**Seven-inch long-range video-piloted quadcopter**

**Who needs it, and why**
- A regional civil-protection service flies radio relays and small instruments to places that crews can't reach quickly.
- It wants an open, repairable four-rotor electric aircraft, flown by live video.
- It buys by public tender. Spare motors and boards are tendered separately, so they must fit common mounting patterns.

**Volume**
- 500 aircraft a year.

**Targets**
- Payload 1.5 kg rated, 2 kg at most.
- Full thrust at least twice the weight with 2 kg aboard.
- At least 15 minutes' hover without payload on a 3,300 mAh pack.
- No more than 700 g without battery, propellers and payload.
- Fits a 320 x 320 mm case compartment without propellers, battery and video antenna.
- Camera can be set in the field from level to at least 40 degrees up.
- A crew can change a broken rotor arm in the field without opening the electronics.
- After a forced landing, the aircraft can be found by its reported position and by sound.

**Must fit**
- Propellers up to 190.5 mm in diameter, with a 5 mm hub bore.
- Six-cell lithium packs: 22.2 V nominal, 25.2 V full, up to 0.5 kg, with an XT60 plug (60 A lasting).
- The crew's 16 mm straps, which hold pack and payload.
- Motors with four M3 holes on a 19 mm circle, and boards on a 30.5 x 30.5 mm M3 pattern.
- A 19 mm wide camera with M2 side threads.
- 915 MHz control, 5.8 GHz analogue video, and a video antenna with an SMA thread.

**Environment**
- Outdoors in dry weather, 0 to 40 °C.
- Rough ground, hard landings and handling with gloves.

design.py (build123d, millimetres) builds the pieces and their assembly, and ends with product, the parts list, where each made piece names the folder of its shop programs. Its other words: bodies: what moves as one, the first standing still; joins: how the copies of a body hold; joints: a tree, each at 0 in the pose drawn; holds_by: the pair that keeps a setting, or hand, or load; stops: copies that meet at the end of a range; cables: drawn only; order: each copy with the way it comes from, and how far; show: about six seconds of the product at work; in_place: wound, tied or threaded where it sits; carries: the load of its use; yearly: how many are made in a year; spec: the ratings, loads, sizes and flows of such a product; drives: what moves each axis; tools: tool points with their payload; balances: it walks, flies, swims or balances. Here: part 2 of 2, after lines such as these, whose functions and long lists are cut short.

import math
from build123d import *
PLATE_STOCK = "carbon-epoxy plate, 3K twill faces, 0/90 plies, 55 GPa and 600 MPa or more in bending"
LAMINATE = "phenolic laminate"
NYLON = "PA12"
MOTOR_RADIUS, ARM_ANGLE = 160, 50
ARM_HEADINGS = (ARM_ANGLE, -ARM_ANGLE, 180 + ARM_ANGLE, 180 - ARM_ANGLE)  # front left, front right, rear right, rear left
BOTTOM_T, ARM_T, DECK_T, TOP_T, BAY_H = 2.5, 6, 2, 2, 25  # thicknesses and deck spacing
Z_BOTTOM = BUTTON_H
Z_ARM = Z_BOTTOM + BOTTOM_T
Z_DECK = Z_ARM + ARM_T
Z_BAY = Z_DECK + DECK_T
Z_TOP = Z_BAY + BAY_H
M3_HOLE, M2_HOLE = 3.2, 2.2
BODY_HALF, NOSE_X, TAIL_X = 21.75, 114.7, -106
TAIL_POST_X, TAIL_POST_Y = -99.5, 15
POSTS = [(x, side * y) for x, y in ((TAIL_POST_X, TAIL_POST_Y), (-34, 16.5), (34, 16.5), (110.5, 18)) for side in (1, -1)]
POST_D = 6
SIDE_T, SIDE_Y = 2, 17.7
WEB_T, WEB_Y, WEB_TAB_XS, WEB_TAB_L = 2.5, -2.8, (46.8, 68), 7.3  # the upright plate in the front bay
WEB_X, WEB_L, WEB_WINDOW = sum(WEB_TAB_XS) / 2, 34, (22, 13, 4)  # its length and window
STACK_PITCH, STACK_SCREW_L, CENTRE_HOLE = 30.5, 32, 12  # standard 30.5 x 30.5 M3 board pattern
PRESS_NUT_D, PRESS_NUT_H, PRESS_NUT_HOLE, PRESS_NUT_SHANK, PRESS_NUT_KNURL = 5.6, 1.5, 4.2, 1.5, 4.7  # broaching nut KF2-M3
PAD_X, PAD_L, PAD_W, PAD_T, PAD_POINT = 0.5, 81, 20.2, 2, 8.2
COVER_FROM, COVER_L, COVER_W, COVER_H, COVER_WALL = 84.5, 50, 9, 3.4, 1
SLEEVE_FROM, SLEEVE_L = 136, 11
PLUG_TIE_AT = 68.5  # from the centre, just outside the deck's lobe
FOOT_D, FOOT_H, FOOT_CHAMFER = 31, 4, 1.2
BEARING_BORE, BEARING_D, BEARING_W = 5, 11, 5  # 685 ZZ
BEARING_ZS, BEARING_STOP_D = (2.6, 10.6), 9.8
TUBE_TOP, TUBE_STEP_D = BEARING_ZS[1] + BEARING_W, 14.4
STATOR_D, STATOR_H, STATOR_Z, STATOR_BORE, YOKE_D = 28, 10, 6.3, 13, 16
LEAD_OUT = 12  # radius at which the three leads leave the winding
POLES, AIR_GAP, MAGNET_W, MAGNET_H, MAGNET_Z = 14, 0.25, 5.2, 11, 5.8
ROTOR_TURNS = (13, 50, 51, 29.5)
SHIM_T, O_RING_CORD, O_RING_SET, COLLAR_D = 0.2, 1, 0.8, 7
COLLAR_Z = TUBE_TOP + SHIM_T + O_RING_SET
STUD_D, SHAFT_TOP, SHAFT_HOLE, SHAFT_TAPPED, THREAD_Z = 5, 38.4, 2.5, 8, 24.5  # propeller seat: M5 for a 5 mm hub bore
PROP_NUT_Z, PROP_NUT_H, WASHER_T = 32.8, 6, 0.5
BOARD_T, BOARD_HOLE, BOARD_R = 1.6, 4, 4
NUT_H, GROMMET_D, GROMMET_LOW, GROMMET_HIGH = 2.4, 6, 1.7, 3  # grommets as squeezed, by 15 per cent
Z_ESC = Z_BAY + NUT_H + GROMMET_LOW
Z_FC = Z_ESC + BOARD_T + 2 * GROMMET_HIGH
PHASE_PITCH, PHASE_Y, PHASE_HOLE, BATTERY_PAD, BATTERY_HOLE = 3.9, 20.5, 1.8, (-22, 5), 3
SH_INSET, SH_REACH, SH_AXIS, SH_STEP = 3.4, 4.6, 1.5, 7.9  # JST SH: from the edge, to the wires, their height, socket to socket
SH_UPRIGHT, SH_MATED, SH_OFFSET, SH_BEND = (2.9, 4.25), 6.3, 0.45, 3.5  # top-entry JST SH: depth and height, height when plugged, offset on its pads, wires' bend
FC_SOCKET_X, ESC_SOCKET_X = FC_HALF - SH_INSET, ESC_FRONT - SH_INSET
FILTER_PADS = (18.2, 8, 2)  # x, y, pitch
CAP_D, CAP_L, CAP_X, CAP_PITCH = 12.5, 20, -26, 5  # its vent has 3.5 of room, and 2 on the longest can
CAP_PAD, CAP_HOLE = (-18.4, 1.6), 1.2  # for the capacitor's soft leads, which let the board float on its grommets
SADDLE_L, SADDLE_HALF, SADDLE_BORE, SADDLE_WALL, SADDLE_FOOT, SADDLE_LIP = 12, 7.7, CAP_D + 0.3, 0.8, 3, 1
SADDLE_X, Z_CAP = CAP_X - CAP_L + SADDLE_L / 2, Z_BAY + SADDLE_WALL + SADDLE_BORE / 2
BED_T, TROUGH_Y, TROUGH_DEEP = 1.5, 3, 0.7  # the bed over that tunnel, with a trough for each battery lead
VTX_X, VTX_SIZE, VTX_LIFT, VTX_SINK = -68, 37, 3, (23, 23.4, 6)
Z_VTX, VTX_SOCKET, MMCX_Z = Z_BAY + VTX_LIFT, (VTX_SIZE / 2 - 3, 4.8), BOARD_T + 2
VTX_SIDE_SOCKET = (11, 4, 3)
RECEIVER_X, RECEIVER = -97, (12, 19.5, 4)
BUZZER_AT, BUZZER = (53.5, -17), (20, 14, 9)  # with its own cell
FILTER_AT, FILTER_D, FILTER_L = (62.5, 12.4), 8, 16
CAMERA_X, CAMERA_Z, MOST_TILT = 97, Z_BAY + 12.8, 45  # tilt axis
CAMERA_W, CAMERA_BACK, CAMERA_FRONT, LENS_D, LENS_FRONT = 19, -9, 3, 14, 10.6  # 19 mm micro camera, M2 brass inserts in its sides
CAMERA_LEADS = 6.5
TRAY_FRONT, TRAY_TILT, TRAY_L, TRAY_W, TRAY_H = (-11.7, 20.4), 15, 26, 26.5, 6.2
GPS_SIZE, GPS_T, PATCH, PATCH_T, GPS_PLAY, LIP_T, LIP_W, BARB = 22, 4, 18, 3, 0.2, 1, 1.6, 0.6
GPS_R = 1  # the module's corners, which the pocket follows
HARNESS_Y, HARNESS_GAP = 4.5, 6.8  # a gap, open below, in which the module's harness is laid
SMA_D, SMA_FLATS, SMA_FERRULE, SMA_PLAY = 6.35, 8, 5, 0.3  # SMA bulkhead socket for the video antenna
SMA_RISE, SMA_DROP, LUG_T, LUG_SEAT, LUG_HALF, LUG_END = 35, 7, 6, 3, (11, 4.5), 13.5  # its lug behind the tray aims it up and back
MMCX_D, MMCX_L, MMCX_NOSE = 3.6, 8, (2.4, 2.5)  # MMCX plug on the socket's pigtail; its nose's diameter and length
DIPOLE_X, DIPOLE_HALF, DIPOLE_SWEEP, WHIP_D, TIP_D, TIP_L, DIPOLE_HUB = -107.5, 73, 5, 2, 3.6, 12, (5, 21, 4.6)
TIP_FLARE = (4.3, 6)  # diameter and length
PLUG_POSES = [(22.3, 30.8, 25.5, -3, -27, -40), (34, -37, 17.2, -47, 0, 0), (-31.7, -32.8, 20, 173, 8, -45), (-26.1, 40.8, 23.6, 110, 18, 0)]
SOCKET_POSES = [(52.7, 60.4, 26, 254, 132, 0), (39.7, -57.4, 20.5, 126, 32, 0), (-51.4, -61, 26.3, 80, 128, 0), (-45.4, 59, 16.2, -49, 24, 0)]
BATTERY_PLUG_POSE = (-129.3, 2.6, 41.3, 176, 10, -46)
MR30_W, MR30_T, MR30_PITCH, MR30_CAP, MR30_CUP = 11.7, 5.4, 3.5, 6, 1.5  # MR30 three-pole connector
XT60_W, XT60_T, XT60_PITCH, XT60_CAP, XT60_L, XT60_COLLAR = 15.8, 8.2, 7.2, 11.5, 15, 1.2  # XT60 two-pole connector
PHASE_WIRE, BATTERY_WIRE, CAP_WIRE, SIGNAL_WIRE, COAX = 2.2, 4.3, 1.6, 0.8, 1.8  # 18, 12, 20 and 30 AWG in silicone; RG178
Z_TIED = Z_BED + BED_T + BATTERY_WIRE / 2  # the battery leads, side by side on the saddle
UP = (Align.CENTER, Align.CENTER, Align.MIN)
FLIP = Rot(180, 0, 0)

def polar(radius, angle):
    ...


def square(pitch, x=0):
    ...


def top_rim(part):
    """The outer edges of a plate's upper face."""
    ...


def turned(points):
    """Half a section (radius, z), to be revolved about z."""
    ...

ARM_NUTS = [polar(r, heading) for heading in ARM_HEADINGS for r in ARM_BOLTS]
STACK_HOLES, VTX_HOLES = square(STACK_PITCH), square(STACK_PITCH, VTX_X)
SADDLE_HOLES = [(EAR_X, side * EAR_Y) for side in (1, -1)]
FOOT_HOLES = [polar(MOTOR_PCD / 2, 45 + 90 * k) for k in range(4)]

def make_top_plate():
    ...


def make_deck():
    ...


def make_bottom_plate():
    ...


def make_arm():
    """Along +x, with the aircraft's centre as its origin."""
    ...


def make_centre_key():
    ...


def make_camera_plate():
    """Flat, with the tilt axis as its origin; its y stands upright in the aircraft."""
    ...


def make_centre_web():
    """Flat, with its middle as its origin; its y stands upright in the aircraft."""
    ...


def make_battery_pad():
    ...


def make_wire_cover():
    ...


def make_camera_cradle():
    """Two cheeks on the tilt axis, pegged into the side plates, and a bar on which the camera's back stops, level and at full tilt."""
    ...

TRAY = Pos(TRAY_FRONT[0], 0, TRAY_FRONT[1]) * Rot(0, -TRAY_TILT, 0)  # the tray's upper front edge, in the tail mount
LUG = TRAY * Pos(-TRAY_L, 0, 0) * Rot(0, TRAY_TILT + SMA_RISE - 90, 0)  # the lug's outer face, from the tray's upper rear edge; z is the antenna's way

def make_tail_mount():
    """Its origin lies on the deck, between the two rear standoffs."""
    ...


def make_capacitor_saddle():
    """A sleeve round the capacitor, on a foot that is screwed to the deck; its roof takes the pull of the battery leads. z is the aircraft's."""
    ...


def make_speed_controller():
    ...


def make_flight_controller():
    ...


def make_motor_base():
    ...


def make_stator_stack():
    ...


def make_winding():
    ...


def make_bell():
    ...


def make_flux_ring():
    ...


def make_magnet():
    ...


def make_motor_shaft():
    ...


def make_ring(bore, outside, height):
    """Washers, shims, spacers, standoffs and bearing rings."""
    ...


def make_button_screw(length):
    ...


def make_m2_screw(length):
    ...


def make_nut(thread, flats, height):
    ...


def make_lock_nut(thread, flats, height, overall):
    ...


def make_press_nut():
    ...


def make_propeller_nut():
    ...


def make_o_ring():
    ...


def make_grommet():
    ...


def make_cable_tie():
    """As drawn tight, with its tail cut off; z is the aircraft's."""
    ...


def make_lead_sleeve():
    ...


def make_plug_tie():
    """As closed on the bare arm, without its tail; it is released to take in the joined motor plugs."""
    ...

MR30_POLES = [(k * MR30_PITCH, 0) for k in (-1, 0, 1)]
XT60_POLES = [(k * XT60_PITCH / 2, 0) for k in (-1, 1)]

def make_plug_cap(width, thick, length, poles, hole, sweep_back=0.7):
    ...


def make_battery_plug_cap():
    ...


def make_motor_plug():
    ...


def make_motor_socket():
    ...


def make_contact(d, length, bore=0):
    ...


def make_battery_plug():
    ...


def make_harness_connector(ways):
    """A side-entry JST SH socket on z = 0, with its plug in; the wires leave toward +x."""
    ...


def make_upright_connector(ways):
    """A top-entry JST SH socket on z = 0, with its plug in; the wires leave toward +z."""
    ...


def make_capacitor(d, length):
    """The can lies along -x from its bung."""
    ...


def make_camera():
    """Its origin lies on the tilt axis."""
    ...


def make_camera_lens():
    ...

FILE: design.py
def make_transmitter_board():
    with BuildPart() as board:
        with BuildSketch():
            RectangleRounded(VTX_SIZE, VTX_SIZE, 2.5)
            with Locations(*square(STACK_PITCH)):
                Circle(M2_HOLE / 2, mode=Mode.SUBTRACT)
        extrude(amount=BOARD_T)
        with Locations((VTX_SIZE / 2 - 2.6, 10, BOARD_T), (VTX_SIZE / 2 - 2.6, -10, BOARD_T)):  # coils
            Cylinder(2.1, 2.5, align=UP)
            with Locations((0, 0, 2.5)):
                Cylinder(1.6, 1, mode=Mode.SUBTRACT)
        with Locations((*VTX_SOCKET, BOARD_T)):  # supply and video socket
            Box(3, 6, 4, align=UP)
        with Locations((2.5 - VTX_SIZE / 2, 0, BOARD_T)):  # MMCX antenna socket
            Box(5, 4, 4, align=UP)
        with BuildSketch(Plane.YZ.offset(-VTX_SIZE / 2)):
            with Locations((0, MMCX_Z)):
                Circle(MMCX_NOSE[0] / 2)
        extrude(amount=MMCX_NOSE[1], mode=Mode.SUBTRACT)
    return board.part


def make_transmitter_sink():
    length, width, height = VTX_SINK
    with BuildPart() as sink:
        Box(length, width, height, align=UP)
        with Locations((0, 0, height / 2)):
            with GridLocations(0, 2, 1, 6):
                Box(length, 1, height, align=UP, mode=Mode.SUBTRACT)
    return sink.part


def make_block(length, width, height, radius):
    """Sleeved modules and small plugs."""
    with BuildPart() as block:
        Box(length, width, height, align=UP)
        fillet(block.edges(), radius)
    return block.part


def make_transmitter_socket():
    length, width, height = VTX_SIDE_SOCKET
    with BuildPart() as socket:
        add(make_block(length, width, height, 0.2))
        with Locations((0, 0, height)):  # a window over each contact
            with GridLocations(length / 6, 0, 5, 1):
                Box(0.5, 0.8, 1, mode=Mode.SUBTRACT)
    return socket.part


def make_buzzer():
    with BuildPart() as buzzer:
        add(make_block(*BUZZER, 0.8))
        with Locations((0, 0, BUZZER[2] - 1)):
            Cylinder(1, 1, align=UP, mode=Mode.SUBTRACT)
    return buzzer.part


def make_positioning_module():
    """z = 0 is the face that meets the tray's lips; the ceramic patch stands above it."""
    with BuildPart() as module:
        with BuildSketch():
            RectangleRounded(GPS_SIZE, GPS_SIZE, GPS_R)
        extrude(amount=-GPS_T)
        with BuildSketch():
            RectangleRounded(PATCH, PATCH, 1.5)
        extrude(amount=PATCH_T)
        chamfer(top_rim(module), 0.3)
    return module.part


def make_antenna_socket():
    """Along z; its flange bears on z = 0 and the thread points to +z."""
    with BuildPart() as socket:
        with BuildSketch():
            RegularPolygon(SMA_FLATS / 2, 6, major_radius=False)
        extrude(amount=-1.6)
        revolve(turned([(0, -SMA_FERRULE), (1.5, -SMA_FERRULE), (1.5, 0), (SMA_D / 2, 0), (SMA_D / 2, 10), (2.3, 10), (2.3, 8), (0, 8)]), Axis.Z)
    return socket.part


def make_pigtail_plug():
    """Along z; its shoulder bears on z = 0 and the cable leaves toward +z."""
    nose, body = MMCX_NOSE[0] / 2, MMCX_D / 2
    with BuildPart() as plug:
        revolve(turned([(0, -MMCX_NOSE[1]), (nose - 0.3, -MMCX_NOSE[1]), (nose, 0.3 - MMCX_NOSE[1]), (nose, 0), (body, 0), (body, MMCX_L / 2),
                        (1.3, MMCX_L / 2), (1.3, MMCX_L), (0, MMCX_L)]), Axis.Z)
    return plug.part


def make_dipole():
    """Its origin lies under the hub; the whips run along y."""
    hub_l, hub_w, hub_h = DIPOLE_HUB
    straight = BODY_HALF
    slant = math.degrees(math.atan2(DIPOLE_SWEEP, DIPOLE_HALF - straight))
    with BuildPart() as whip:
        with BuildLine(Plane.XY.offset(hub_h / 2)) as path:
            Line((0, 0), (0, straight))
            bend = JernArc((0, straight), (0, 1), 380, -slant)
        with BuildSketch(Plane.XZ):
            with Locations((0, hub_h / 2)):
                Circle(WHIP_D / 2)
        sweep(path=path.line)
        with BuildPart() as tip:
            with BuildSketch(Plane(Vector(bend @ 1) + Vector(0, 0, hub_h / 2 - (bend @ 1).Z), z_dir=bend % 1)) as start:
                Circle(WHIP_D / 2)
            extrude(amount=DIPOLE_HALF - (bend @ 1).Y - TIP_L + 1)
        with BuildPart() as cap:
            mouth = Plane(tip.faces().sort_by(Axis.Y)[-1]).offset(-1)
            with BuildSketch(mouth):
                Circle(TIP_D / 2)
            extrude(amount=TIP_L)
            fillet(cap.edges().filter_by(GeomType.CIRCLE).sort_by(Axis.Y)[-1], TIP_D / 2 - 0.1)  # a domed cap, pushed over the whip
            with Locations(mouth.location):  # its mouth is flared
                Cone(TIP_FLARE[0] / 2, TIP_D / 2 - 0.1, TIP_FLARE[1], align=UP)
    with BuildPart() as dipole:
        add(make_block(hub_l, hub_w, hub_h, 0.8))
        add(whip.part)
        add(whip.part.mirror(Plane.XZ))
    return dipole.part


# ---------------------------------------------------------------- places
def pose(x, y, z, heading=0, rise=0, roll=0):
    return Pos(x, y, z) * Rot(0, 0, heading) * Rot(0, -rise, 0) * Rot(roll, 0, 0)


ARMS = [Rot(0, 0, heading) for heading in ARM_HEADINGS]
MOTORS = [arm * Pos(MOTOR_RADIUS, 0, Z_DECK) for arm in ARMS]
ROTORS = [motor * Rot(0, 0, turn - heading) for motor, turn, heading in zip(MOTORS, ROTOR_TURNS, ARM_HEADINGS)]
PLUGS, SOCKETS, BATTERY_PLUG = [pose(*p) for p in PLUG_POSES], [pose(*p) for p in SOCKET_POSES], pose(*BATTERY_PLUG_POSE)
TAIL = Pos(TAIL_POST_X, 0, Z_BAY)
SMA = TAIL * LUG * Pos(-SMA_DROP, 0, -LUG_SEAT) * Rot(0, 0, 30)
MMCX = Pos(VTX_X - VTX_SIZE / 2, 0, Z_VTX + MMCX_Z) * Rot(0, -90, 0)
CAMERA = Pos(CAMERA_X, 0, CAMERA_Z)
CAMERA_SIDES = [CAMERA * Rot(-90, 0, 0), CAMERA * Rot(90, 0, 0)]  # z points out along the tilt axis, left and right
Z_FC_TOP = Z_FC + BOARD_T
LINK_SOCKETS = [pose(ESC_SOCKET_X, 0, Z_ESC, roll=180), pose(FC_SOCKET_X, 0, Z_FC, roll=180)]
REAR_SOCKETS = [pose(-FC_SOCKET_X, k * SH_STEP, Z_FC_TOP, 180) for k in (1, 0, -1)]  # video transmitter, positioning, receiver: plugged from above
FRONT_SOCKETS = [pose(FC_SOCKET_X, k * SH_STEP, Z_FC_TOP) for k in (0, -1)]  # camera, buzzer
MENU_PLUG = pose(69, -10.5, 19, 180)

if __name__ == "__main__":
    arm, cover, sleeve, plug_tie, camera_plate = make_arm(), make_wire_cover(), make_lead_sleeve(), make_plug_tie(), make_camera_plate()
    base, stack, winding, bell, flux_ring = make_motor_base(), make_stator_stack(), make_winding(), make_bell(), make_flux_ring()
    magnet, shaft, o_ring, propeller_nut = make_magnet(), make_motor_shaft(), make_o_ring(), make_propeller_nut()
    inner_ring, outer_ring = make_ring(BEARING_BORE, 6.9, BEARING_W), make_ring(7.3, BEARING_D, BEARING_W)
    shim, washer, nylon_ring = make_ring(BEARING_BORE + 0.05, COLLAR_D, SHIM_T), make_ring(M3_HOLE, 7, WASHER_T), make_ring(5, 6.6, 1.2)
    standoff, spacer, press_nut, grommet = make_ring(3, POST_D, BAY_H), make_ring(M2_HOLE, 4, VTX_LIFT), make_press_nut(), make_grommet()
    m3 = {length: make_button_screw(length) for length in (6, 8, 10, 12, STACK_SCREW_L)}
    m2 = {length: make_m2_screw(length) for length in (8, 10, 12)}
    m3_nut, m3_lock_nut, m2_lock_nut = make_nut(3, 5.5, NUT_H), make_lock_nut(3, 5.5, NUT_H, 4), make_lock_nut(2, 4, 1.6, 2.2)
    wave_washer = make_ring(M2_HOLE, 5, WASHER_T)
    plug, socket, cap = make_motor_plug(), make_motor_socket(), make_plug_cap(MR30_W, MR30_T, MR30_CAP, MR30_POLES, 2.4)
    pin, bush, battery_pin = make_contact(2, 13), make_contact(2.3, 12.6, 1.8), make_contact(3.5, 24)
    connector = {3: make_harness_connector(3), 4: make_upright_connector(4), 8: make_harness_connector(8)}
    assembly = Compound(children=[
        Pos(0, 0, Z_DECK) * make_deck(),  # Deck-1
        Pos(0, 0, Z_BOTTOM) * make_bottom_plate(),  # Bottom plate-1
        Pos(0, 0, Z_TOP) * make_top_plate(),  # Top plate-1
        Pos(0, 0, Z_ARM) * make_centre_key(),  # Centre key-1
        *[place * Pos(0, 0, Z_ARM) * arm for place in ARMS],  # Arm
        *[Pos(x, y, Z_BAY) * press_nut for x, y in ARM_NUTS],  # Press nut
        *[Pos(x, y, Z_BOTTOM) * FLIP * m3[12] for x, y in ARM_NUTS],  # Arm screw
        *[Pos(x, y, Z_BAY) * standoff for x, y in POSTS],  # Standoff
        *[Pos(x, y, Z_DECK) * FLIP * m3[8] for x, y in POSTS],  # Deck screw
        *[Pos(x, y, Z_TOP + TOP_T) * m3[8] for x, y in POSTS],  # Top screw
        Pos(PAD_X, 0, Z_TOP + TOP_T) * make_battery_pad(),  # Battery pad-1
        *[place * Pos(COVER_FROM, 0, Z_DECK) * cover for place in ARMS],  # Wire cover
        *[place * Pos(SLEEVE_FROM, 0, Z_DECK) * sleeve for place in ARMS],  # Lead sleeve
        *[place * Pos(PLUG_TIE_AT, 0, Z_ARM) * plug_tie for place in ARMS],  # Plug cable tie
        *[place * base for place in MOTORS],  # Motor base
        *[place * Pos(x, y, -ARM_T) * FLIP * m3[10] for place in MOTORS for x, y in FOOT_HOLES],  # Motor screw
        *[place * stack for place in MOTORS],  # Stator stack
        *[place * winding for place in MOTORS],  # Stator winding
        *[place * Pos(0, 0, z) * outer_ring for place in MOTORS for z in BEARING_ZS],  # Bearing outer ring
        *[place * Pos(0, 0, z) * inner_ring for place in ROTORS for z in BEARING_ZS],  # Bearing inner ring
        *[place * bell for place in ROTORS],  # Bell
        *[place * flux_ring for place in ROTORS],  # Flux ring
        *[place * Rot(0, 0, 360 * k / POLES) * magnet for place in ROTORS for k in range(POLES)],  # Magnet
        *[place * shaft for place in ROTORS],  # Motor shaft
        *[place * Pos(0, 0, TUBE_TOP) * shim for place in ROTORS],  # Shaft shim
        *[place * Pos(0, 0, COLLAR_Z - O_RING_SET / 2) * o_ring for place in ROTORS],  # Shaft O-ring
        *[place * Pos(0, 0, BEARING_ZS[0] - WASHER_T) * washer for place in ROTORS],  # Shaft washer
        *[place * Pos(0, 0, BEARING_ZS[0] - WASHER_T) * FLIP * m3[6] for place in ROTORS],  # Shaft screw
        *[place * Pos(0, 0, PROP_NUT_Z) * propeller_nut for place in ROTORS],  # Propeller nut
        *[place * Pos(0, 0, PROP_NUT_Z + PROP_NUT_H - 1.4) * nylon_ring for place in ROTORS],  # Nut insert
        *[place * socket for place in SOCKETS],  # Motor socket
        *[place * cap for place in SOCKETS],  # Socket cap
        *[place * Pos(0, y, 0) * bush for place in SOCKETS for y, _ in MR30_POLES],  # Socket contact
        *[place * plug for place in PLUGS],  # Motor plug
        *[place * cap for place in PLUGS],  # Plug cap
        *[place * Pos(0, y, 0) * pin for place in PLUGS for y, _ in MR30_POLES],  # Plug contact
        BATTERY_PLUG * make_battery_plug(),  # Battery plug-1
        BATTERY_PLUG * make_battery_plug_cap(),  # Battery plug cap-1
        *[BATTERY_PLUG * Pos(0, y, 0) * battery_pin for y, _ in XT60_POLES],  # Battery contact
        *[Pos(x, y, Z_BOTTOM) * FLIP * m3[STACK_SCREW_L] for x, y in STACK_HOLES],  # Stack screw
        *[Pos(x, y, Z_BAY) * m3_nut for x, y in STACK_HOLES],  # Stack nut
        *[Pos(x, y, Z_FC_TOP + GROMMET_LOW) * m3_lock_nut for x, y in STACK_HOLES],  # Stack lock nut
        *[Pos(x, y, Z_ESC - GROMMET_LOW) * grommet for x, y in STACK_HOLES],  # Grommet
        *[Pos(x, y, Z_FC_TOP + GROMMET_LOW) * FLIP * grommet for x, y in STACK_HOLES],  # Grommet
        Pos(0, 0, Z_ESC) * make_speed_controller(),  # Speed controller-1
        Pos(0, 0, Z_FC) * make_flight_controller(),  # Flight controller-1
        *[place * connector[8] for place in LINK_SOCKETS],  # Eight-way connector
        *[place * connector[4] for place in REAR_SOCKETS],  # Four-way connector
        *[place * connector[3] for place in FRONT_SOCKETS],  # Three-way connector
        Pos(CAP_X, 0, Z_CAP) * make_capacitor(CAP_D, CAP_L),  # Battery capacitor-1
        Pos(SADDLE_X, 0, 0) * make_capacitor_saddle(),  # Capacitor saddle-1
        *[Pos(x, y, Z_BAY + SADDLE_FOOT) * m2[8] for x, y in SADDLE_HOLES],  # Saddle screw
        *[Pos(x, y, Z_DECK) * FLIP * m2_lock_nut for x, y in SADDLE_HOLES],  # Saddle nut
        Pos(SADDLE_X, 0, 0) * make_cable_tie(),  # Cable tie-1
        pose(*FILTER_AT, Z_BAY + FILTER_D / 2, 180) * make_capacitor(FILTER_D, FILTER_L),  # Video capacitor-1
        Pos(VTX_X, 0, Z_VTX) * make_transmitter_board(),  # Video transmitter-1
        Pos(VTX_X + 1, 0, Z_VTX + BOARD_T) * make_transmitter_sink(),  # Transmitter heat sink-1
        *[Pos(VTX_X - 4.5, y, Z_VTX + BOARD_T) * make_transmitter_socket() for y in (14.7, -14.7)],  # Transmitter socket
        *[Pos(x, y, Z_BAY) * spacer for x, y in VTX_HOLES],  # Transmitter spacer
        *[Pos(x, y, Z_VTX + BOARD_T) * m2[10] for x, y in VTX_HOLES],  # Transmitter screw
        *[Pos(x, y, Z_DECK) * FLIP * m2_lock_nut for x, y in VTX_HOLES],  # Transmitter nut
        Pos(RECEIVER_X, 0, Z_BAY) * make_block(*RECEIVER, 0.8),  # Receiver-1
        Pos(*BUZZER_AT, Z_BAY) * make_buzzer(),  # Buzzer-1
        TAIL * make_tail_mount(),  # Tail mount-1
        TAIL * TRAY * Pos(-TRAY_L / 2, 0, -LIP_T - GPS_PLAY) * make_positioning_module(),  # Positioning module-1
        SMA * make_antenna_socket(),  # Antenna socket-1
        SMA * Pos(0, 0, LUG_SEAT) * make_nut(SMA_D, SMA_FLATS, 1.8),  # Antenna nut-1
        MMCX * make_pigtail_plug(),  # Pigtail plug-1
        Pos(DIPOLE_X, 0, Z_BAY) * make_dipole(),  # Dipole-1
        *[Pos(CAMERA_X, y + SIDE_T / 2, CAMERA_Z) * Rot(90, 0, 0) * camera_plate for y in (SIDE_Y, -SIDE_Y)],  # Camera plate
        Pos(WEB_X, WEB_Y + WEB_T / 2, Z_BAY + BAY_H / 2) * Rot(90, 0, 0) * make_centre_web(),  # Centre web-1
        CAMERA * make_camera_cradle(),  # Camera cradle-1
        *[side * Pos(0, 0, SIDE_Y + SIDE_T / 2) * wave_washer for side in CAMERA_SIDES],  # Camera washer
        *[side * Pos(0, 0, SIDE_Y + SIDE_T / 2 + WASHER_T) * m2[12] for side in CAMERA_SIDES],  # Camera screw
        CAMERA * make_camera(),  # Camera-1
        CAMERA * make_camera_lens(),  # Camera lens-1
        MENU_PLUG * Pos(2.5, 0, -1.5) * make_block(5, 4, 3, 0.3),  # Menu plug-1
    ])


# ---------------------------------------------------------------- wiring
def station(place, pitch=SIGNAL_WIRE + 0.2, skew=0, body="frame"):
    """Where a row of wires passes: along the place's x, side by side along its y (turned by skew)."""
    axes = Plane(place)
    return body, axes.origin, axes.x_dir, axes.y_dir.rotate(Axis((0, 0, 0), axes.z_dir), skew) * pitch


def loom(d, colours, *stations):
    """One cable for each colour, side by side through the stations."""
    rounded = lambda v: [round(c, 3) for c in v]
    return [{"d": d, "finish": f"{colour} rubber",
             "through": [[body, rounded(at + across * (k - (len(colours) - 1) / 2)), rounded(way)] for body, at, way, across in stations]}
            for k, colour in enumerate(colours)]


def wire(d, colour, *poses):
    return loom(d, [colour], *[station(p) for p in poses])


BLACKS, WIRE_PITCH, WIRE_Z = ["black"] * 3, PHASE_WIRE + 0.05, Z_DECK + PHASE_WIRE / 2 + 0.1
ABOUT, CUP = Rot(0, 0, 180), Pos(MR30_CUP, 0, 0)
leaving = lambda socket: station(socket * Pos(SH_REACH, 0, SH_AXIS))
rising = lambda socket: [station(socket * pose(SH_OFFSET, 0, SH_MATED, 0, 90)), station(socket * Pos(SH_OFFSET + SH_BEND, 0, SH_MATED + SH_BEND))]
# With its pair plugged together, each lead has 4 mm of slack or more.
SOCKET_BENDS = [[pose(50.7, 59.2, 15.9, 258, 66, -23)], [pose(47.6, -61.3, 14, 179, 27, -34)], [pose(-50.2, -59.5, 16.2, 72, 71, -17)], []]
PLUG_BENDS = [[pose(7.5, 25.4, 26.5, 70, 53, -32), pose(15.9, 31.4, 29.4, 13, -21, -20)], [pose(13.3, -25.1, 19.2, -20, -5), pose(25, -28.8, 18, -32, -6)],
              [pose(-13.2, -27, 19.6, 217, -1, -8), pose(-23, -32.6, 19.3, 195, 2, -35)], [pose(-10.4, 24.5, 25.9, 142, 40, -14), pose(-20.1, 31.8, 26.2, 133, -36)]]
PAD_LEANS, PAD_RISES = (9, 52, 36, 29), (54, 2, 3, 46)  # how the leads leave the board: off square to its edge, and upward


def motor_leads(k):
    along = lambda x, lift=0: station(ARMS[k] * pose(x, 0, WIRE_Z + lift, 180), WIRE_PITCH)
    return loom(PHASE_WIRE, BLACKS, along(MOTOR_RADIUS - LEAD_OUT, 0.3), along(SLEEVE_FROM, 0.3), along(COVER_FROM + COVER_L - 4), along(COVER_FROM),
                *[station(p, 2.7) for p in SOCKET_BENDS[k]], station(SOCKETS[k], MR30_PITCH), station(SOCKETS[k] * CUP, MR30_PITCH))


def controller_leads(k):
    ahead, left = square(2)[k]
    lean = PAD_LEANS[k] * ahead * left
    pads = pose(ahead * 1.5 * PHASE_PITCH, left * PHASE_Y, Z_ESC + BOARD_T + PHASE_WIRE / 2, 90 * left - lean, PAD_RISES[k])
    return loom(PHASE_WIRE, BLACKS, station(pads, PHASE_PITCH, lean), *[station(p, 2.7) for p in PLUG_BENDS[k]],
                station(PLUGS[k], MR30_PITCH), station(PLUGS[k] * CUP, MR30_PITCH))


def battery_lead(colour, side, *poses):
    pole = BATTERY_PLUG * Pos(0, -side * XT60_PITCH / 2, 0)
    pad = pose(BATTERY_PAD[0], side * BATTERY_PAD[1], Z_ESC + BOARD_T, 180, 90)
    bend = pose(-25.8, side * 4.3, 27.4, 180 + 10 * side, 45)
    return wire(BATTERY_WIRE, colour, pad, bend, *[pose(SADDLE_X + x, side * TROUGH_Y, Z_TIED, 180) for x in (SADDLE_L / 2 - 1.5, -SADDLE_L / 2)], *[pose(*p) for p in poses], pole, pole * CUP)


# Rails:
#   VBAT  six-cell pack, 22.2 V (25.2 V full): XT60, two 12 AWG leads, speed controller; a 26 V suppressor on each board, 40 V bridges, converters of 60 V or more.
#         28 A with the rated load. A rotor at its rated torque has 28 A in its bridge and takes 18 A from the pack. The flight controller
#         reads the shunt and holds the four together to the plug's 60 A lasting; about 190 A pass for a second or two at full throttle.
#   10 V  converter on the speed controller, 0.1 A: its four gate drivers; 3.3 V from it, 0.05 A: its four processors
#   9 V   converter on the flight controller, 1.2 A: video transmitter, camera, video capacitor
#   5 V   5.3 V converter on the flight controller, 0.6 A, or USB, each through its own Schottky diode, so that neither feeds the other:
#         receiver, positioning module, buzzer; 3.3 V from it: processor, sensors, display chip, log memory
# Each motor: one three-phase bridge on the speed controller, three 18 AWG leads, an MR30 pair, the motor's own three leads.
# The bridges sense the back-EMF and brake electrically: no encoder, no brake. The radio disarms; the battery plug isolates; there is no fuse.
# Eight-way harness: VBAT, two grounds, four throttle lines, current. Four ways each: transmitter (9 V, ground, video, control),
# positioning module and receiver (5 V, ground, two serial lines). Three ways each: camera (9 V, ground, video), buzzer (5 V, ground, signal).
CABLES = [
    *[cable for k in range(4) for cable in motor_leads(k) + controller_leads(k)],
    *battery_lead("#c8323c", 1, (-62, 0.9, 30.6, 188, -4), (-76, -0.6, 30.5, 183, 5), (-99, -1.3, 35.2, 180, 12), (-116, 0.6, 39.8, 167, 17)),
    *battery_lead("black", -1, (-62, -4, 30.6, 185, -4), (-76, -5.2, 30.5, 183, 5), (-99, -6.2, 35, 180, 10), (-116, -4.3, 37.2, 167, 6)),
    *loom(CAP_WIRE, ["black", "red"], station(pose(CAP_X, 0, Z_CAP, 0, 15), CAP_PITCH), station(pose(-22.5, 0, Z_CAP + 0.8, 0, -5), 2 * CAP_PAD[1]),
          station(pose(CAP_PAD[0], 0, Z_ESC + BOARD_T, 0, -55), 2 * CAP_PAD[1])),
    *loom(SIGNAL_WIRE, ["red", "black", "white", "yellow", "green", "blue", "orange", "grey"], leaving(LINK_SOCKETS[0]),
          station(pose(ESC_SOCKET_X + SH_REACH + 3.8, 0, (Z_ESC + Z_FC) / 2 - SH_AXIS, 0, 90, 180)), station(LINK_SOCKETS[1] * Pos(SH_REACH, 0, SH_AXIS) * Rot(0, 180, 0))),
    *loom(SIGNAL_WIRE, ["white", "yellow", "black", "red"], *rising(REAR_SOCKETS[0]), station(pose(-32, 9.2, 32.5, 177, -20)), station(pose(-42, 9.4, 29, 184, -18)), station(pose(-49.5, 7.4, 26.5, 205, -35)),
          station(pose(VTX_X + VTX_SOCKET[0], VTX_SOCKET[1], Z_VTX + BOARD_T + 4, 180, -90))),
    *loom(SIGNAL_WIRE, ["black"] * 4, *rising(REAR_SOCKETS[1]), station(pose(-40, 1, 35.7, 174)), station(pose(-60, 5.2, 33.4, 174, -10)),
          station(pose(-100, 4.5, 29.2, 180, 0)), *[station(TAIL * TRAY * pose(x, HARNESS_Y, -LIP_T - GPS_T / 2 - 0.5, 180)) for x in (2, (GPS_SIZE - TRAY_L) / 2)]),
    *loom(SIGNAL_WIRE, ["white", "green", "black", "red"], *rising(REAR_SOCKETS[2]), station(pose(-31, -10.4, 28, 190, -48)), station(pose(-44, -10.6, Z_BAY + 3.2, 178, -28)),
          station(pose(-56, -9.5, Z_BAY + 1.4, 174)),
          station(pose(RECEIVER_X + RECEIVER[0] / 2, -6, Z_BAY + 1.8, 180))),
    *loom(SIGNAL_WIRE, ["red", "black", "#e0c050"], leaving(FRONT_SOCKETS[0]), station(pose(36, -8.5, 30, -12, 6)), station(pose(51, -8.2, 30, -8, -10)),
          station(pose(66, -11, 23, 4, -15)), station(pose(78, -6.5, 26, 35, 25)), station(CAMERA * Pos(CAMERA_BACK, 0, CAMERA_LEADS), body="camera")),
    *loom(SIGNAL_WIRE, ["black", "white"], station(CAMERA * pose(CAMERA_BACK, -5, CAMERA_LEADS, 180), body="camera"), station(pose(79, -8, 24, 205, -45)), station(MENU_PLUG)),

    *loom(SIGNAL_WIRE, ["#8c2830", "black", "black"], leaving(FRONT_SOCKETS[1]), station(pose(27, -14, 25.5, -80, -20)), station(pose(35, -23.5, 20, -15, -15)),
          station(pose(49, -27.6, 17, -8, -3, 40)), station(pose(BUZZER_AT[0] + 1, BUZZER_AT[1] - BUZZER[1] / 2, 17, 90, 0, 90))),
    *loom(SIGNAL_WIRE, ["red", "black"], station(pose(*FILTER_PADS[:2], Z_FC_TOP + SIGNAL_WIRE / 2, 0, 10), FILTER_PADS[2]), station(pose(40, 6, 22, 0, -20)),
          station(pose(*FILTER_AT, Z_BAY + FILTER_D / 2), 2)),
    *wire(COAX, "#b08050", MMCX * pose(0, 0, MMCX_L, 0, 90), pose(-108, 5, 18.3, 172, -4), pose(-124, 2, 13.8, 200, -8), SMA * pose(0, 0, -SMA_FERRULE, 0, 90)),
    *wire(1.1, "black", pose(DIPOLE_X + DIPOLE_HUB[0] / 2, -6, Z_BAY + 3.5, 0, 45), pose(RECEIVER_X + 3, -6, Z_BAY + RECEIVER[2], 0, -45)),
]


# ---------------------------------------------------------------- product
def copies(name, count, group=0):
    """The names of count copies; group picks the set of one motor, arm or plug."""
    return [f"{name}-{group * count + k + 1}" for k in range(count)]


def one(name, k):
    return f"{name}-{k + 1}"


def put(names, way=None, travel=30):
    step = {"put": [names] if isinstance(names, str) else names}
    return step | ({"from": [round(c, 4) for c in way], "travel": travel} if way else {})


def thread(male, d, pitch, start, end):
    return {"male": male, "d": d, "pitch": pitch, "from": list(start), "to": list(end)}


def bought(name, material, finish, grams, *threads):
    return {"bought": name, "material": material, "finish": finish, "grams": grams} | ({"threads": list(threads)} if threads else {})


ROTOR_NAMES = ("front left rotor", "front right rotor", "rear right rotor", "rear left rotor")
ABOVE, BELOW, LEFT, RIGHT = (0, 0, 1), (0, 0, -1), (0, 1, 0), (0, -1, 0)
TRAY_AXES, ANTENNA_WAY = Plane(TRAY), Plane(LUG).z_dir
CARBON, BLACK_STEEL, CAP_GREY, YELLOW = "#434c5e plastic", "blackened steel", "#39445a plastic", "#dcd23c plastic"
MOTOR = "brushless outrunner motor 2810, 1350 KV, shaft 5, 25.2 V 50 A, dynamically balanced"
MR30_PLUG, MR30_SOCKET, XT60 = "MR30 three-pole plug, 30 A, 50 A peak", "MR30 three-pole socket, 30 A, 50 A peak", "XT60H battery plug, 60 A"
VTX, CAMERA_UNIT = "5.8 GHz video transmitter, 2.5 W out, 9 V 1 A", "19 mm analogue FPV camera, 9 V 0.1 A"
LOCK_NUT, SMA_SOCKET = "flanged nylon-insert nut M5, black", "SMA bulkhead socket on a pigtail"
LOCKED = [(one(screw, k), one(nut, k // each)) for screw, nut, count, each in (
    ("Motor screw", "Motor base", 16, 4), ("Arm screw", "Press nut", 8, 1),
    ("Deck screw", "Standoff", 8, 1), ("Top screw", "Standoff", 8, 1), ("Stack screw", "Stack nut", 4, 1)) for k in range(count)]


def rotor_copies(k):
    parts = ("Bell", "Flux ring", "Motor shaft", "Shaft shim", "Shaft O-ring", "Shaft washer", "Shaft screw")
    return [one(name, k) for name in parts] + copies("Magnet", POLES, k) + copies("Bearing inner ring", 2, k)


def stator_copies(k):
    return [one(name, k) for name in ("Motor base", "Stator stack", "Stator winding")] + copies("Bearing outer ring", 2, k)


def plug_steps(k):
    return [put([one("Motor socket", k), one("Socket cap", k), *copies("Socket contact", 3, k)], ABOVE, 40),
            put([one("Motor plug", k), one("Plug cap", k), *copies("Plug contact", 3, k)], ABOVE, 40)][::-1 if k == 1 else 1]


product = {
    "name": "Seven-inch long-range FPV quadcopter",
    "yearly": 500,
    "balances": True,
    "pieces": {
        **{name: {"folder": name.lower().replace(" ", "_"), "stock": PLATE_STOCK, "material": LAMINATE, "finish": CARBON}
           for name in ("Deck", "Bottom plate", "Top plate", "Centre key", "Arm", "Camera plate", "Centre web")},
        "Battery pad": {"folder": "battery_pad", "material": "rubber", "finish": "#262c3c rubber"},
        "Wire cover": {"folder": "wire_cover", "material": "PC", "finish": "#1e2430 plastic"},
        "Tail mount": {"folder": "tail_mount", "material": NYLON, "finish": "#1a1d26 plastic"},
        "Camera cradle": {"folder": "camera_cradle", "material": NYLON, "finish": "#1a1d26 plastic"},
        "Capacitor saddle": {"folder": "capacitor_saddle", "material": NYLON, "finish": "#1a1d26 plastic"},
        "Speed controller": {"folder": "speed_controller", "material": "FR4", "finish": "black plastic"},
        "Flight controller": {"folder": "flight_controller", "material": "FR4", "finish": "black plastic"},
        # The motor is bought whole, 70 g, balanced and run by its maker.
        "Motor base": bought(MOTOR, "aluminium 7075-T6", "black anodised", 5.4, *[thread(False, 3, 0.5, (x, y, 0), (x, y, FOOT_H)) for x, y in FOOT_HOLES]),
        "Stator stack": bought(MOTOR, "electrical steel", "#6f9c8c paint", 19),
        "Stator winding": bought(MOTOR, "copper", "copper", 14),
        "Bell": bought(MOTOR, "aluminium 7075-T6", "black anodised", 3.4),
        "Flux ring": bought(MOTOR, "steel", BLACK_STEEL, 9.4),
        "Magnet": bought(MOTOR, "neodymium", "nickel", 0.57),
        "Motor shaft": bought(MOTOR, "stainless steel", "stainless steel", 4.2, thread(True, STUD_D, 0.8, (0, 0, THREAD_Z), (0, 0, SHAFT_TOP))),
        "Bearing outer ring": bought(MOTOR, "steel", "steel", 2.1),
        "Bearing inner ring": bought(MOTOR, "steel", "steel", 0.7),
        "Shaft shim": bought(MOTOR, "brass", "brass", 0.03),
        "Shaft O-ring": bought(MOTOR, "rubber", "black rubber", 0.02),
        "Shaft washer": bought(MOTOR, "steel", "zinc steel", 0.12),
        "Shaft screw": bought(MOTOR, "steel", BLACK_STEEL, 0.53),
        # All four are right-handed; the nylon ring locks them in either sense of turning.
        "Propeller nut": bought(LOCK_NUT, "steel", BLACK_STEEL, 1.7, thread(False, STUD_D, 0.8, (0, 0, 0), (0, 0, PROP_NUT_H - 1.4))),
        "Nut insert": bought(LOCK_NUT, "PA6", "#8fa6c8 plastic", 0.02),
        "Press nut": bought("broaching press nut M3 for laminates", "stainless steel", "stainless steel", 0.28, thread(False, 3, 0.5, (0, 0, -PRESS_NUT_SHANK), (0, 0, PRESS_NUT_H))),
        "Standoff": bought("aluminium round spacer M3 x 25, threaded, outside 6", "aluminium", "black anodised", 1.51, thread(False, 3, 0.5, (0, 0, 0), (0, 0, BAY_H))),
        "Arm screw": {"bought": "ISO7380 M3x12", "finish": "stainless steel"},
        "Deck screw": {"bought": "ISO7380 M3x8", "finish": BLACK_STEEL},
        "Top screw": {"bought": "ISO7380 M3x8", "finish": BLACK_STEEL},
        "Motor screw": {"bought": "ISO7380 M3x10", "finish": BLACK_STEEL},
        "Stack screw": bought("button head socket screw M3 x 32, threaded to the head", "steel", BLACK_STEEL, 1.97, thread(True, 3, 0.5, (0, 0, 0), (0, 0, -STACK_SCREW_L))),
        "Stack nut": {"bought": "ISO4032 M3"},
        "Stack lock nut": {"bought": "ISO10511 M3"},
        "Transmitter screw": {"bought": "ISO4762 M2x10", "finish": BLACK_STEEL},
        "Transmitter nut": {"bought": "ISO10511 M2"},
        "Saddle screw": {"bought": "ISO4762 M2x8", "finish": BLACK_STEEL},
        "Saddle nut": {"bought": "ISO10511 M2"},
        "Transmitter spacer": bought("round spacer M2 x 3, bore 2.2, outside 4, nylon", "PA6", "black plastic", 0.03),
        "Camera screw": {"bought": "ISO4762 M2x12", "finish": BLACK_STEEL},
        "Camera washer": {"bought": "DIN137 M2", "finish": BLACK_STEEL},
        "Grommet": bought("silicone damping grommet M3, for a 4 mm hole in a 1.6 mm board", "silicone", "#3050a0 rubber", 0.13),
        "Cable tie": bought("nylon cable tie, 2.5 wide, 80 N", "PA6", "black plastic", 0.2),
        "Plug cable tie": bought("releasable nylon cable tie, 2.5 wide", "PA6", "black plastic", 0.2),
        "Lead sleeve": bought("heat-shrink sleeve 6.4, shrunk on the motor's leads", "rubber", "#20283a rubber", 0.1),
        "Motor socket": bought(MR30_SOCKET, "PA6", YELLOW, 0.25),
        "Socket cap": bought(MR30_SOCKET, "PA6", CAP_GREY, 0.25),
        "Socket contact": bought(MR30_SOCKET, "brass", "gold", 0.25),
        "Motor plug": bought(MR30_PLUG, "PA6", YELLOW, 0.3),
        "Plug cap": bought(MR30_PLUG, "PA6", CAP_GREY, 0.25),
        "Plug contact": bought(MR30_PLUG, "brass", "gold", 0.25),
        "Battery plug": bought(XT60, "PA6", "#232a36 plastic", 1.3),
        "Battery plug cap": bought(XT60, "PA6", CAP_GREY, 1),
        "Battery contact": bought(XT60, "brass", "gold", 1.2),
        "Eight-way connector": bought("JST SH socket with plug, 8 ways", "PA6", "white plastic", 0.25),
        "Four-way connector": bought("JST SH top-entry socket BM04B with plug, 4 ways", "PA6", "white plastic", 0.15),
        "Three-way connector": bought("JST SH socket with plug, 3 ways", "PA6", "white plastic", 0.12),
        "Battery capacitor": bought("low-ESR electrolytic capacitor 1000 uF 35 V, on silicone leads", "aluminium", "#1c2a24 plastic", 4),
        "Video capacitor": bought("electrolytic capacitor 470 uF 16 V, sleeved, on leads", "aluminium", "#9fb4cc plastic", 1.3),
        "Video transmitter": bought(VTX, "FR4", "black plastic", 8),
        "Transmitter heat sink": bought(VTX, "aluminium", "aluminium", 8),
        "Transmitter socket": bought(VTX, "PA6", "#e4e6cc plastic", 0.2),
        "Receiver": bought("915 MHz radio receiver, sleeved, 5 V 0.1 A", "FR4", "black plastic", 1.5),
        "Dipole": bought("915 MHz dipole antenna on a coaxial lead", "copper in plastic", "#14161c plastic", 3),
        "Buzzer": bought("finder buzzer with its own cell and an off button, 5 V 0.05 A, sounds when its supply is lost", "ABS", "black plastic", 5),
        "Positioning module": bought("satellite positioning module 22 x 22, 5 V 0.05 A", "FR4 and ceramic", "#15171e plastic", 8),
        "Antenna socket": bought(SMA_SOCKET, "brass", "gold", 2.6, thread(True, SMA_D, 0.706, (0, 0, 0), (0, 0, 10))),
        "Antenna nut": bought(SMA_SOCKET, "brass", "gold", 0.4, thread(False, SMA_D, 0.706, (0, 0, 0), (0, 0, 1.8))),
        "Pigtail plug": bought("MMCX straight plug, crimped on the pigtail", "brass", "gold", 0.45),
        # A plastic case, whose threads are brass inserts
        "Camera": bought(CAMERA_UNIT, "ABS", "#0e1016 plastic", 7.5, *[thread(False, 2, 0.4, (0, s * CAMERA_W / 2, 0), (0, s * (CAMERA_W / 2 - 4), 0)) for s in (1, -1)]),
        "Camera lens": bought(CAMERA_UNIT, "glass", "clear", 0.5),
        "Menu plug": bought("two-pole plug of the camera's menu lead", "PA6", "#e8a0dc plastic", 0.1),
    },
    "bodies": {"frame": ["Deck-1"], **{name: rotor_copies(k) + [one("Propeller nut", k), one("Nut insert", k)] for k, name in enumerate(ROTOR_NAMES)},
               "camera": ["Camera-1", "Camera lens-1", *copies("Camera screw", 2)]},
    "joins": [
        *[[one("Wire cover", k), one("Arm", k), "glue"] for k in range(4)],
        *[[nut, "Deck-1", "press"] for nut in copies("Press nut", 8)],
        *[[screw, nut, "glue"] for screw, nut in LOCKED],  # medium thread locker, which a key undoes
        ["Battery pad-1", "Top plate-1", "glue"],  # its adhesive backing
        *[[unit, "Deck-1", "glue"] for unit in ("Receiver-1", "Buzzer-1", "Video capacitor-1")],  # double-sided tape
        ["Battery capacitor-1", "Capacitor saddle-1", "glue"],  # a bead of silicone
        ["Cable tie-1", "Capacitor saddle-1", "tie"],  # closed by its ratchet, round the battery leads too
        *[[one("Plug cable tie", k), one("Arm", k), "tie"] for k in range(4)],  # closed by its latch
        *[["Tail mount-1", post, "press"] for post in copies("Standoff", 2)],
        ["Pigtail plug-1", "Video transmitter-1", "press"],  # pushed in against its spring ring
        ["Positioning module-1", "Tail mount-1", "snap"],
        ["Eight-way connector-1", "Speed controller-1", "solder"],
        *[[part, "Flight controller-1", "solder"] for part in ("Eight-way connector-2", *copies("Four-way connector", 3), *copies("Three-way connector", 2))],
    ],
    "joints": [
        *[{"name": name, "type": "hinge", "on": "frame", "moves": name, "at": [*polar(MOTOR_RADIUS, heading), Z_DECK + STATOR_Z], "axis": [0, 0, 1]}
          for name, heading in zip(ROTOR_NAMES, ARM_HEADINGS)],
        {"name": "camera tilt", "type": "hinge", "on": "frame", "moves": "camera", "at": [CAMERA_X, 0, CAMERA_Z], "axis": [0, -1, 0], "range": [0, MOST_TILT],
         "holds_by": ["Camera cradle-1", "Camera-1"]},  # the two screws clamp the cheeks on the camera, and are slackened to set it
    ],
    "stops": [{"joint": "camera tilt", "at": tilt, "between": ["Camera-1", "Camera cradle-1"]} for tilt in (0, MOST_TILT)],
    # 7.1 mN m/A: 28 A lasting (an estimate), 50 A peak; 1350 rpm/V at 22.2 V is 30,000 rpm
    "drives": [{"joint": name, "by": [one("Stator stack", k), one("Flux ring", k)], "rated": 0.2, "peak": 0.35, "speed": 180000} for k, name in enumerate(ROTOR_NAMES)],
    "tools": [{"on": "Top plate-1", "at": [0, 0, Z_TOP + TOP_T], "payload_kg": 1.5}],
    "carries": [{"on": ["Battery pad-1"], "newtons": 25}],  # the greatest load, 2 kg, and the battery
    "cables": CABLES,
    "order": [
        put("Deck-1"), put(copies("Press nut", 8), ABOVE, 10), put(copies("Standoff", 8), ABOVE), put(copies("Deck screw", 8), BELOW, 15),
        put(copies("Transmitter spacer", 4), ABOVE), put(["Video transmitter-1", "Transmitter heat sink-1", *copies("Transmitter socket", 2)], ABOVE),
        put(copies("Transmitter screw", 4), ABOVE), put(copies("Transmitter nut", 4), BELOW, 10),
        {"group": "capacitor", "steps": [put("Capacitor saddle-1"), put("Battery capacitor-1", (-1, 0, 0), CAP_L + 5)]},
        put("@capacitor", ABOVE), put(copies("Saddle screw", 2), ABOVE), put(copies("Saddle nut", 2), BELOW, 10),
        put("Centre key-1", BELOW, 15), put(copies("Arm", 4), BELOW, 15), put("Bottom plate-1", BELOW, 15), put(copies("Arm screw", 8), BELOW, 20),
        put(copies("Stack screw", 4), BELOW, 35), put(copies("Stack nut", 4), ABOVE),
        *[put(stator_copies(k) + rotor_copies(k), ABOVE) for k in range(4)],
        put(copies("Motor screw", 16), BELOW, 15), put(copies("Lead sleeve", 4), ABOVE, 40), put(copies("Wire cover", 4), ABOVE, 15),
        put(copies("Plug cable tie", 4)) | {"in_place": "tied"},
        {"group": "speed board", "steps": [put("Speed controller-1"), put("Eight-way connector-1", BELOW, 10), put(copies("Grommet", 4), ABOVE, 10)]},
        put("@speed board", ABOVE), put("Cable tie-1") | {"in_place": "tied"},
        {"group": "flight board", "steps": [put("Flight controller-1"), put("Eight-way connector-2", BELOW, 10),
                                            put(copies("Four-way connector", 3) + copies("Three-way connector", 2), ABOVE, 10), put(copies("Grommet", 4, 1), BELOW, 10)]},
        put("@flight board", ABOVE), put(copies("Stack lock nut", 4), ABOVE, 15),
        *[step for k in range(4) for step in plug_steps(k)],
        {"group": "camera set", "steps": [put("Camera cradle-1"), put(["Camera-1", "Camera lens-1"], (1, 0, 0), 20),
                                          *[put(one(name, k), side, 15) for k, side in enumerate((LEFT, RIGHT)) for name in ("Camera plate", "Camera washer", "Camera screw")]]},
        put("@camera set", ABOVE), put(["Centre web-1", "Receiver-1", "Buzzer-1", "Video capacitor-1", "Menu plug-1", "Dipole-1"], ABOVE),
        {"group": "tail", "steps": [put("Tail mount-1"), put("Positioning module-1", -TRAY_AXES.z_dir), put("Antenna socket-1", -ANTENNA_WAY, 12), put("Antenna nut-1", ANTENNA_WAY, 12)]},
        put("@tail", ABOVE), put("Pigtail plug-1", (-1, 0, 0), 4), put(["Battery plug-1", "Battery plug cap-1", *copies("Battery contact", 2)], ABOVE),
        put("Top plate-1", ABOVE), put(copies("Top screw", 8), ABOVE, 15), put("Battery pad-1", ABOVE, 10),
        put(copies("Propeller nut", 4) + copies("Nut insert", 4), ABOVE, 15),
    ],
    "show": [
        {"move": {"camera tilt": 35}, "seconds": 1},
        {"move": {name: 360 * (-1) ** k for k, name in enumerate(ROTOR_NAMES)}, "seconds": 1.2},  # armed; diagonal rotors turn the same way
        {"move": {name: 2520 * (-1) ** k for k, name in enumerate(ROTOR_NAMES)}, "seconds": 3, "steady": True},
        {"move": {"camera tilt": 0}, "seconds": 1},
    ],
    "spec": {
        "grams": 600,
        "volts": 22.2,
        "loads": [*[{"on": one("Motor shaft", k), "newtons": 26, "way": [0, 0, 1]} for k in range(4)],  # full thrust: a 7.5 x 3.7 propeller at 22,000 rpm
                  {"on": "Capacitor saddle-1", "newtons": 30, "way": [-1, 0, 0], "at": [SADDLE_X, 0, Z_TIED]}],  # the battery plug, pulled apart by its leads
    },
}
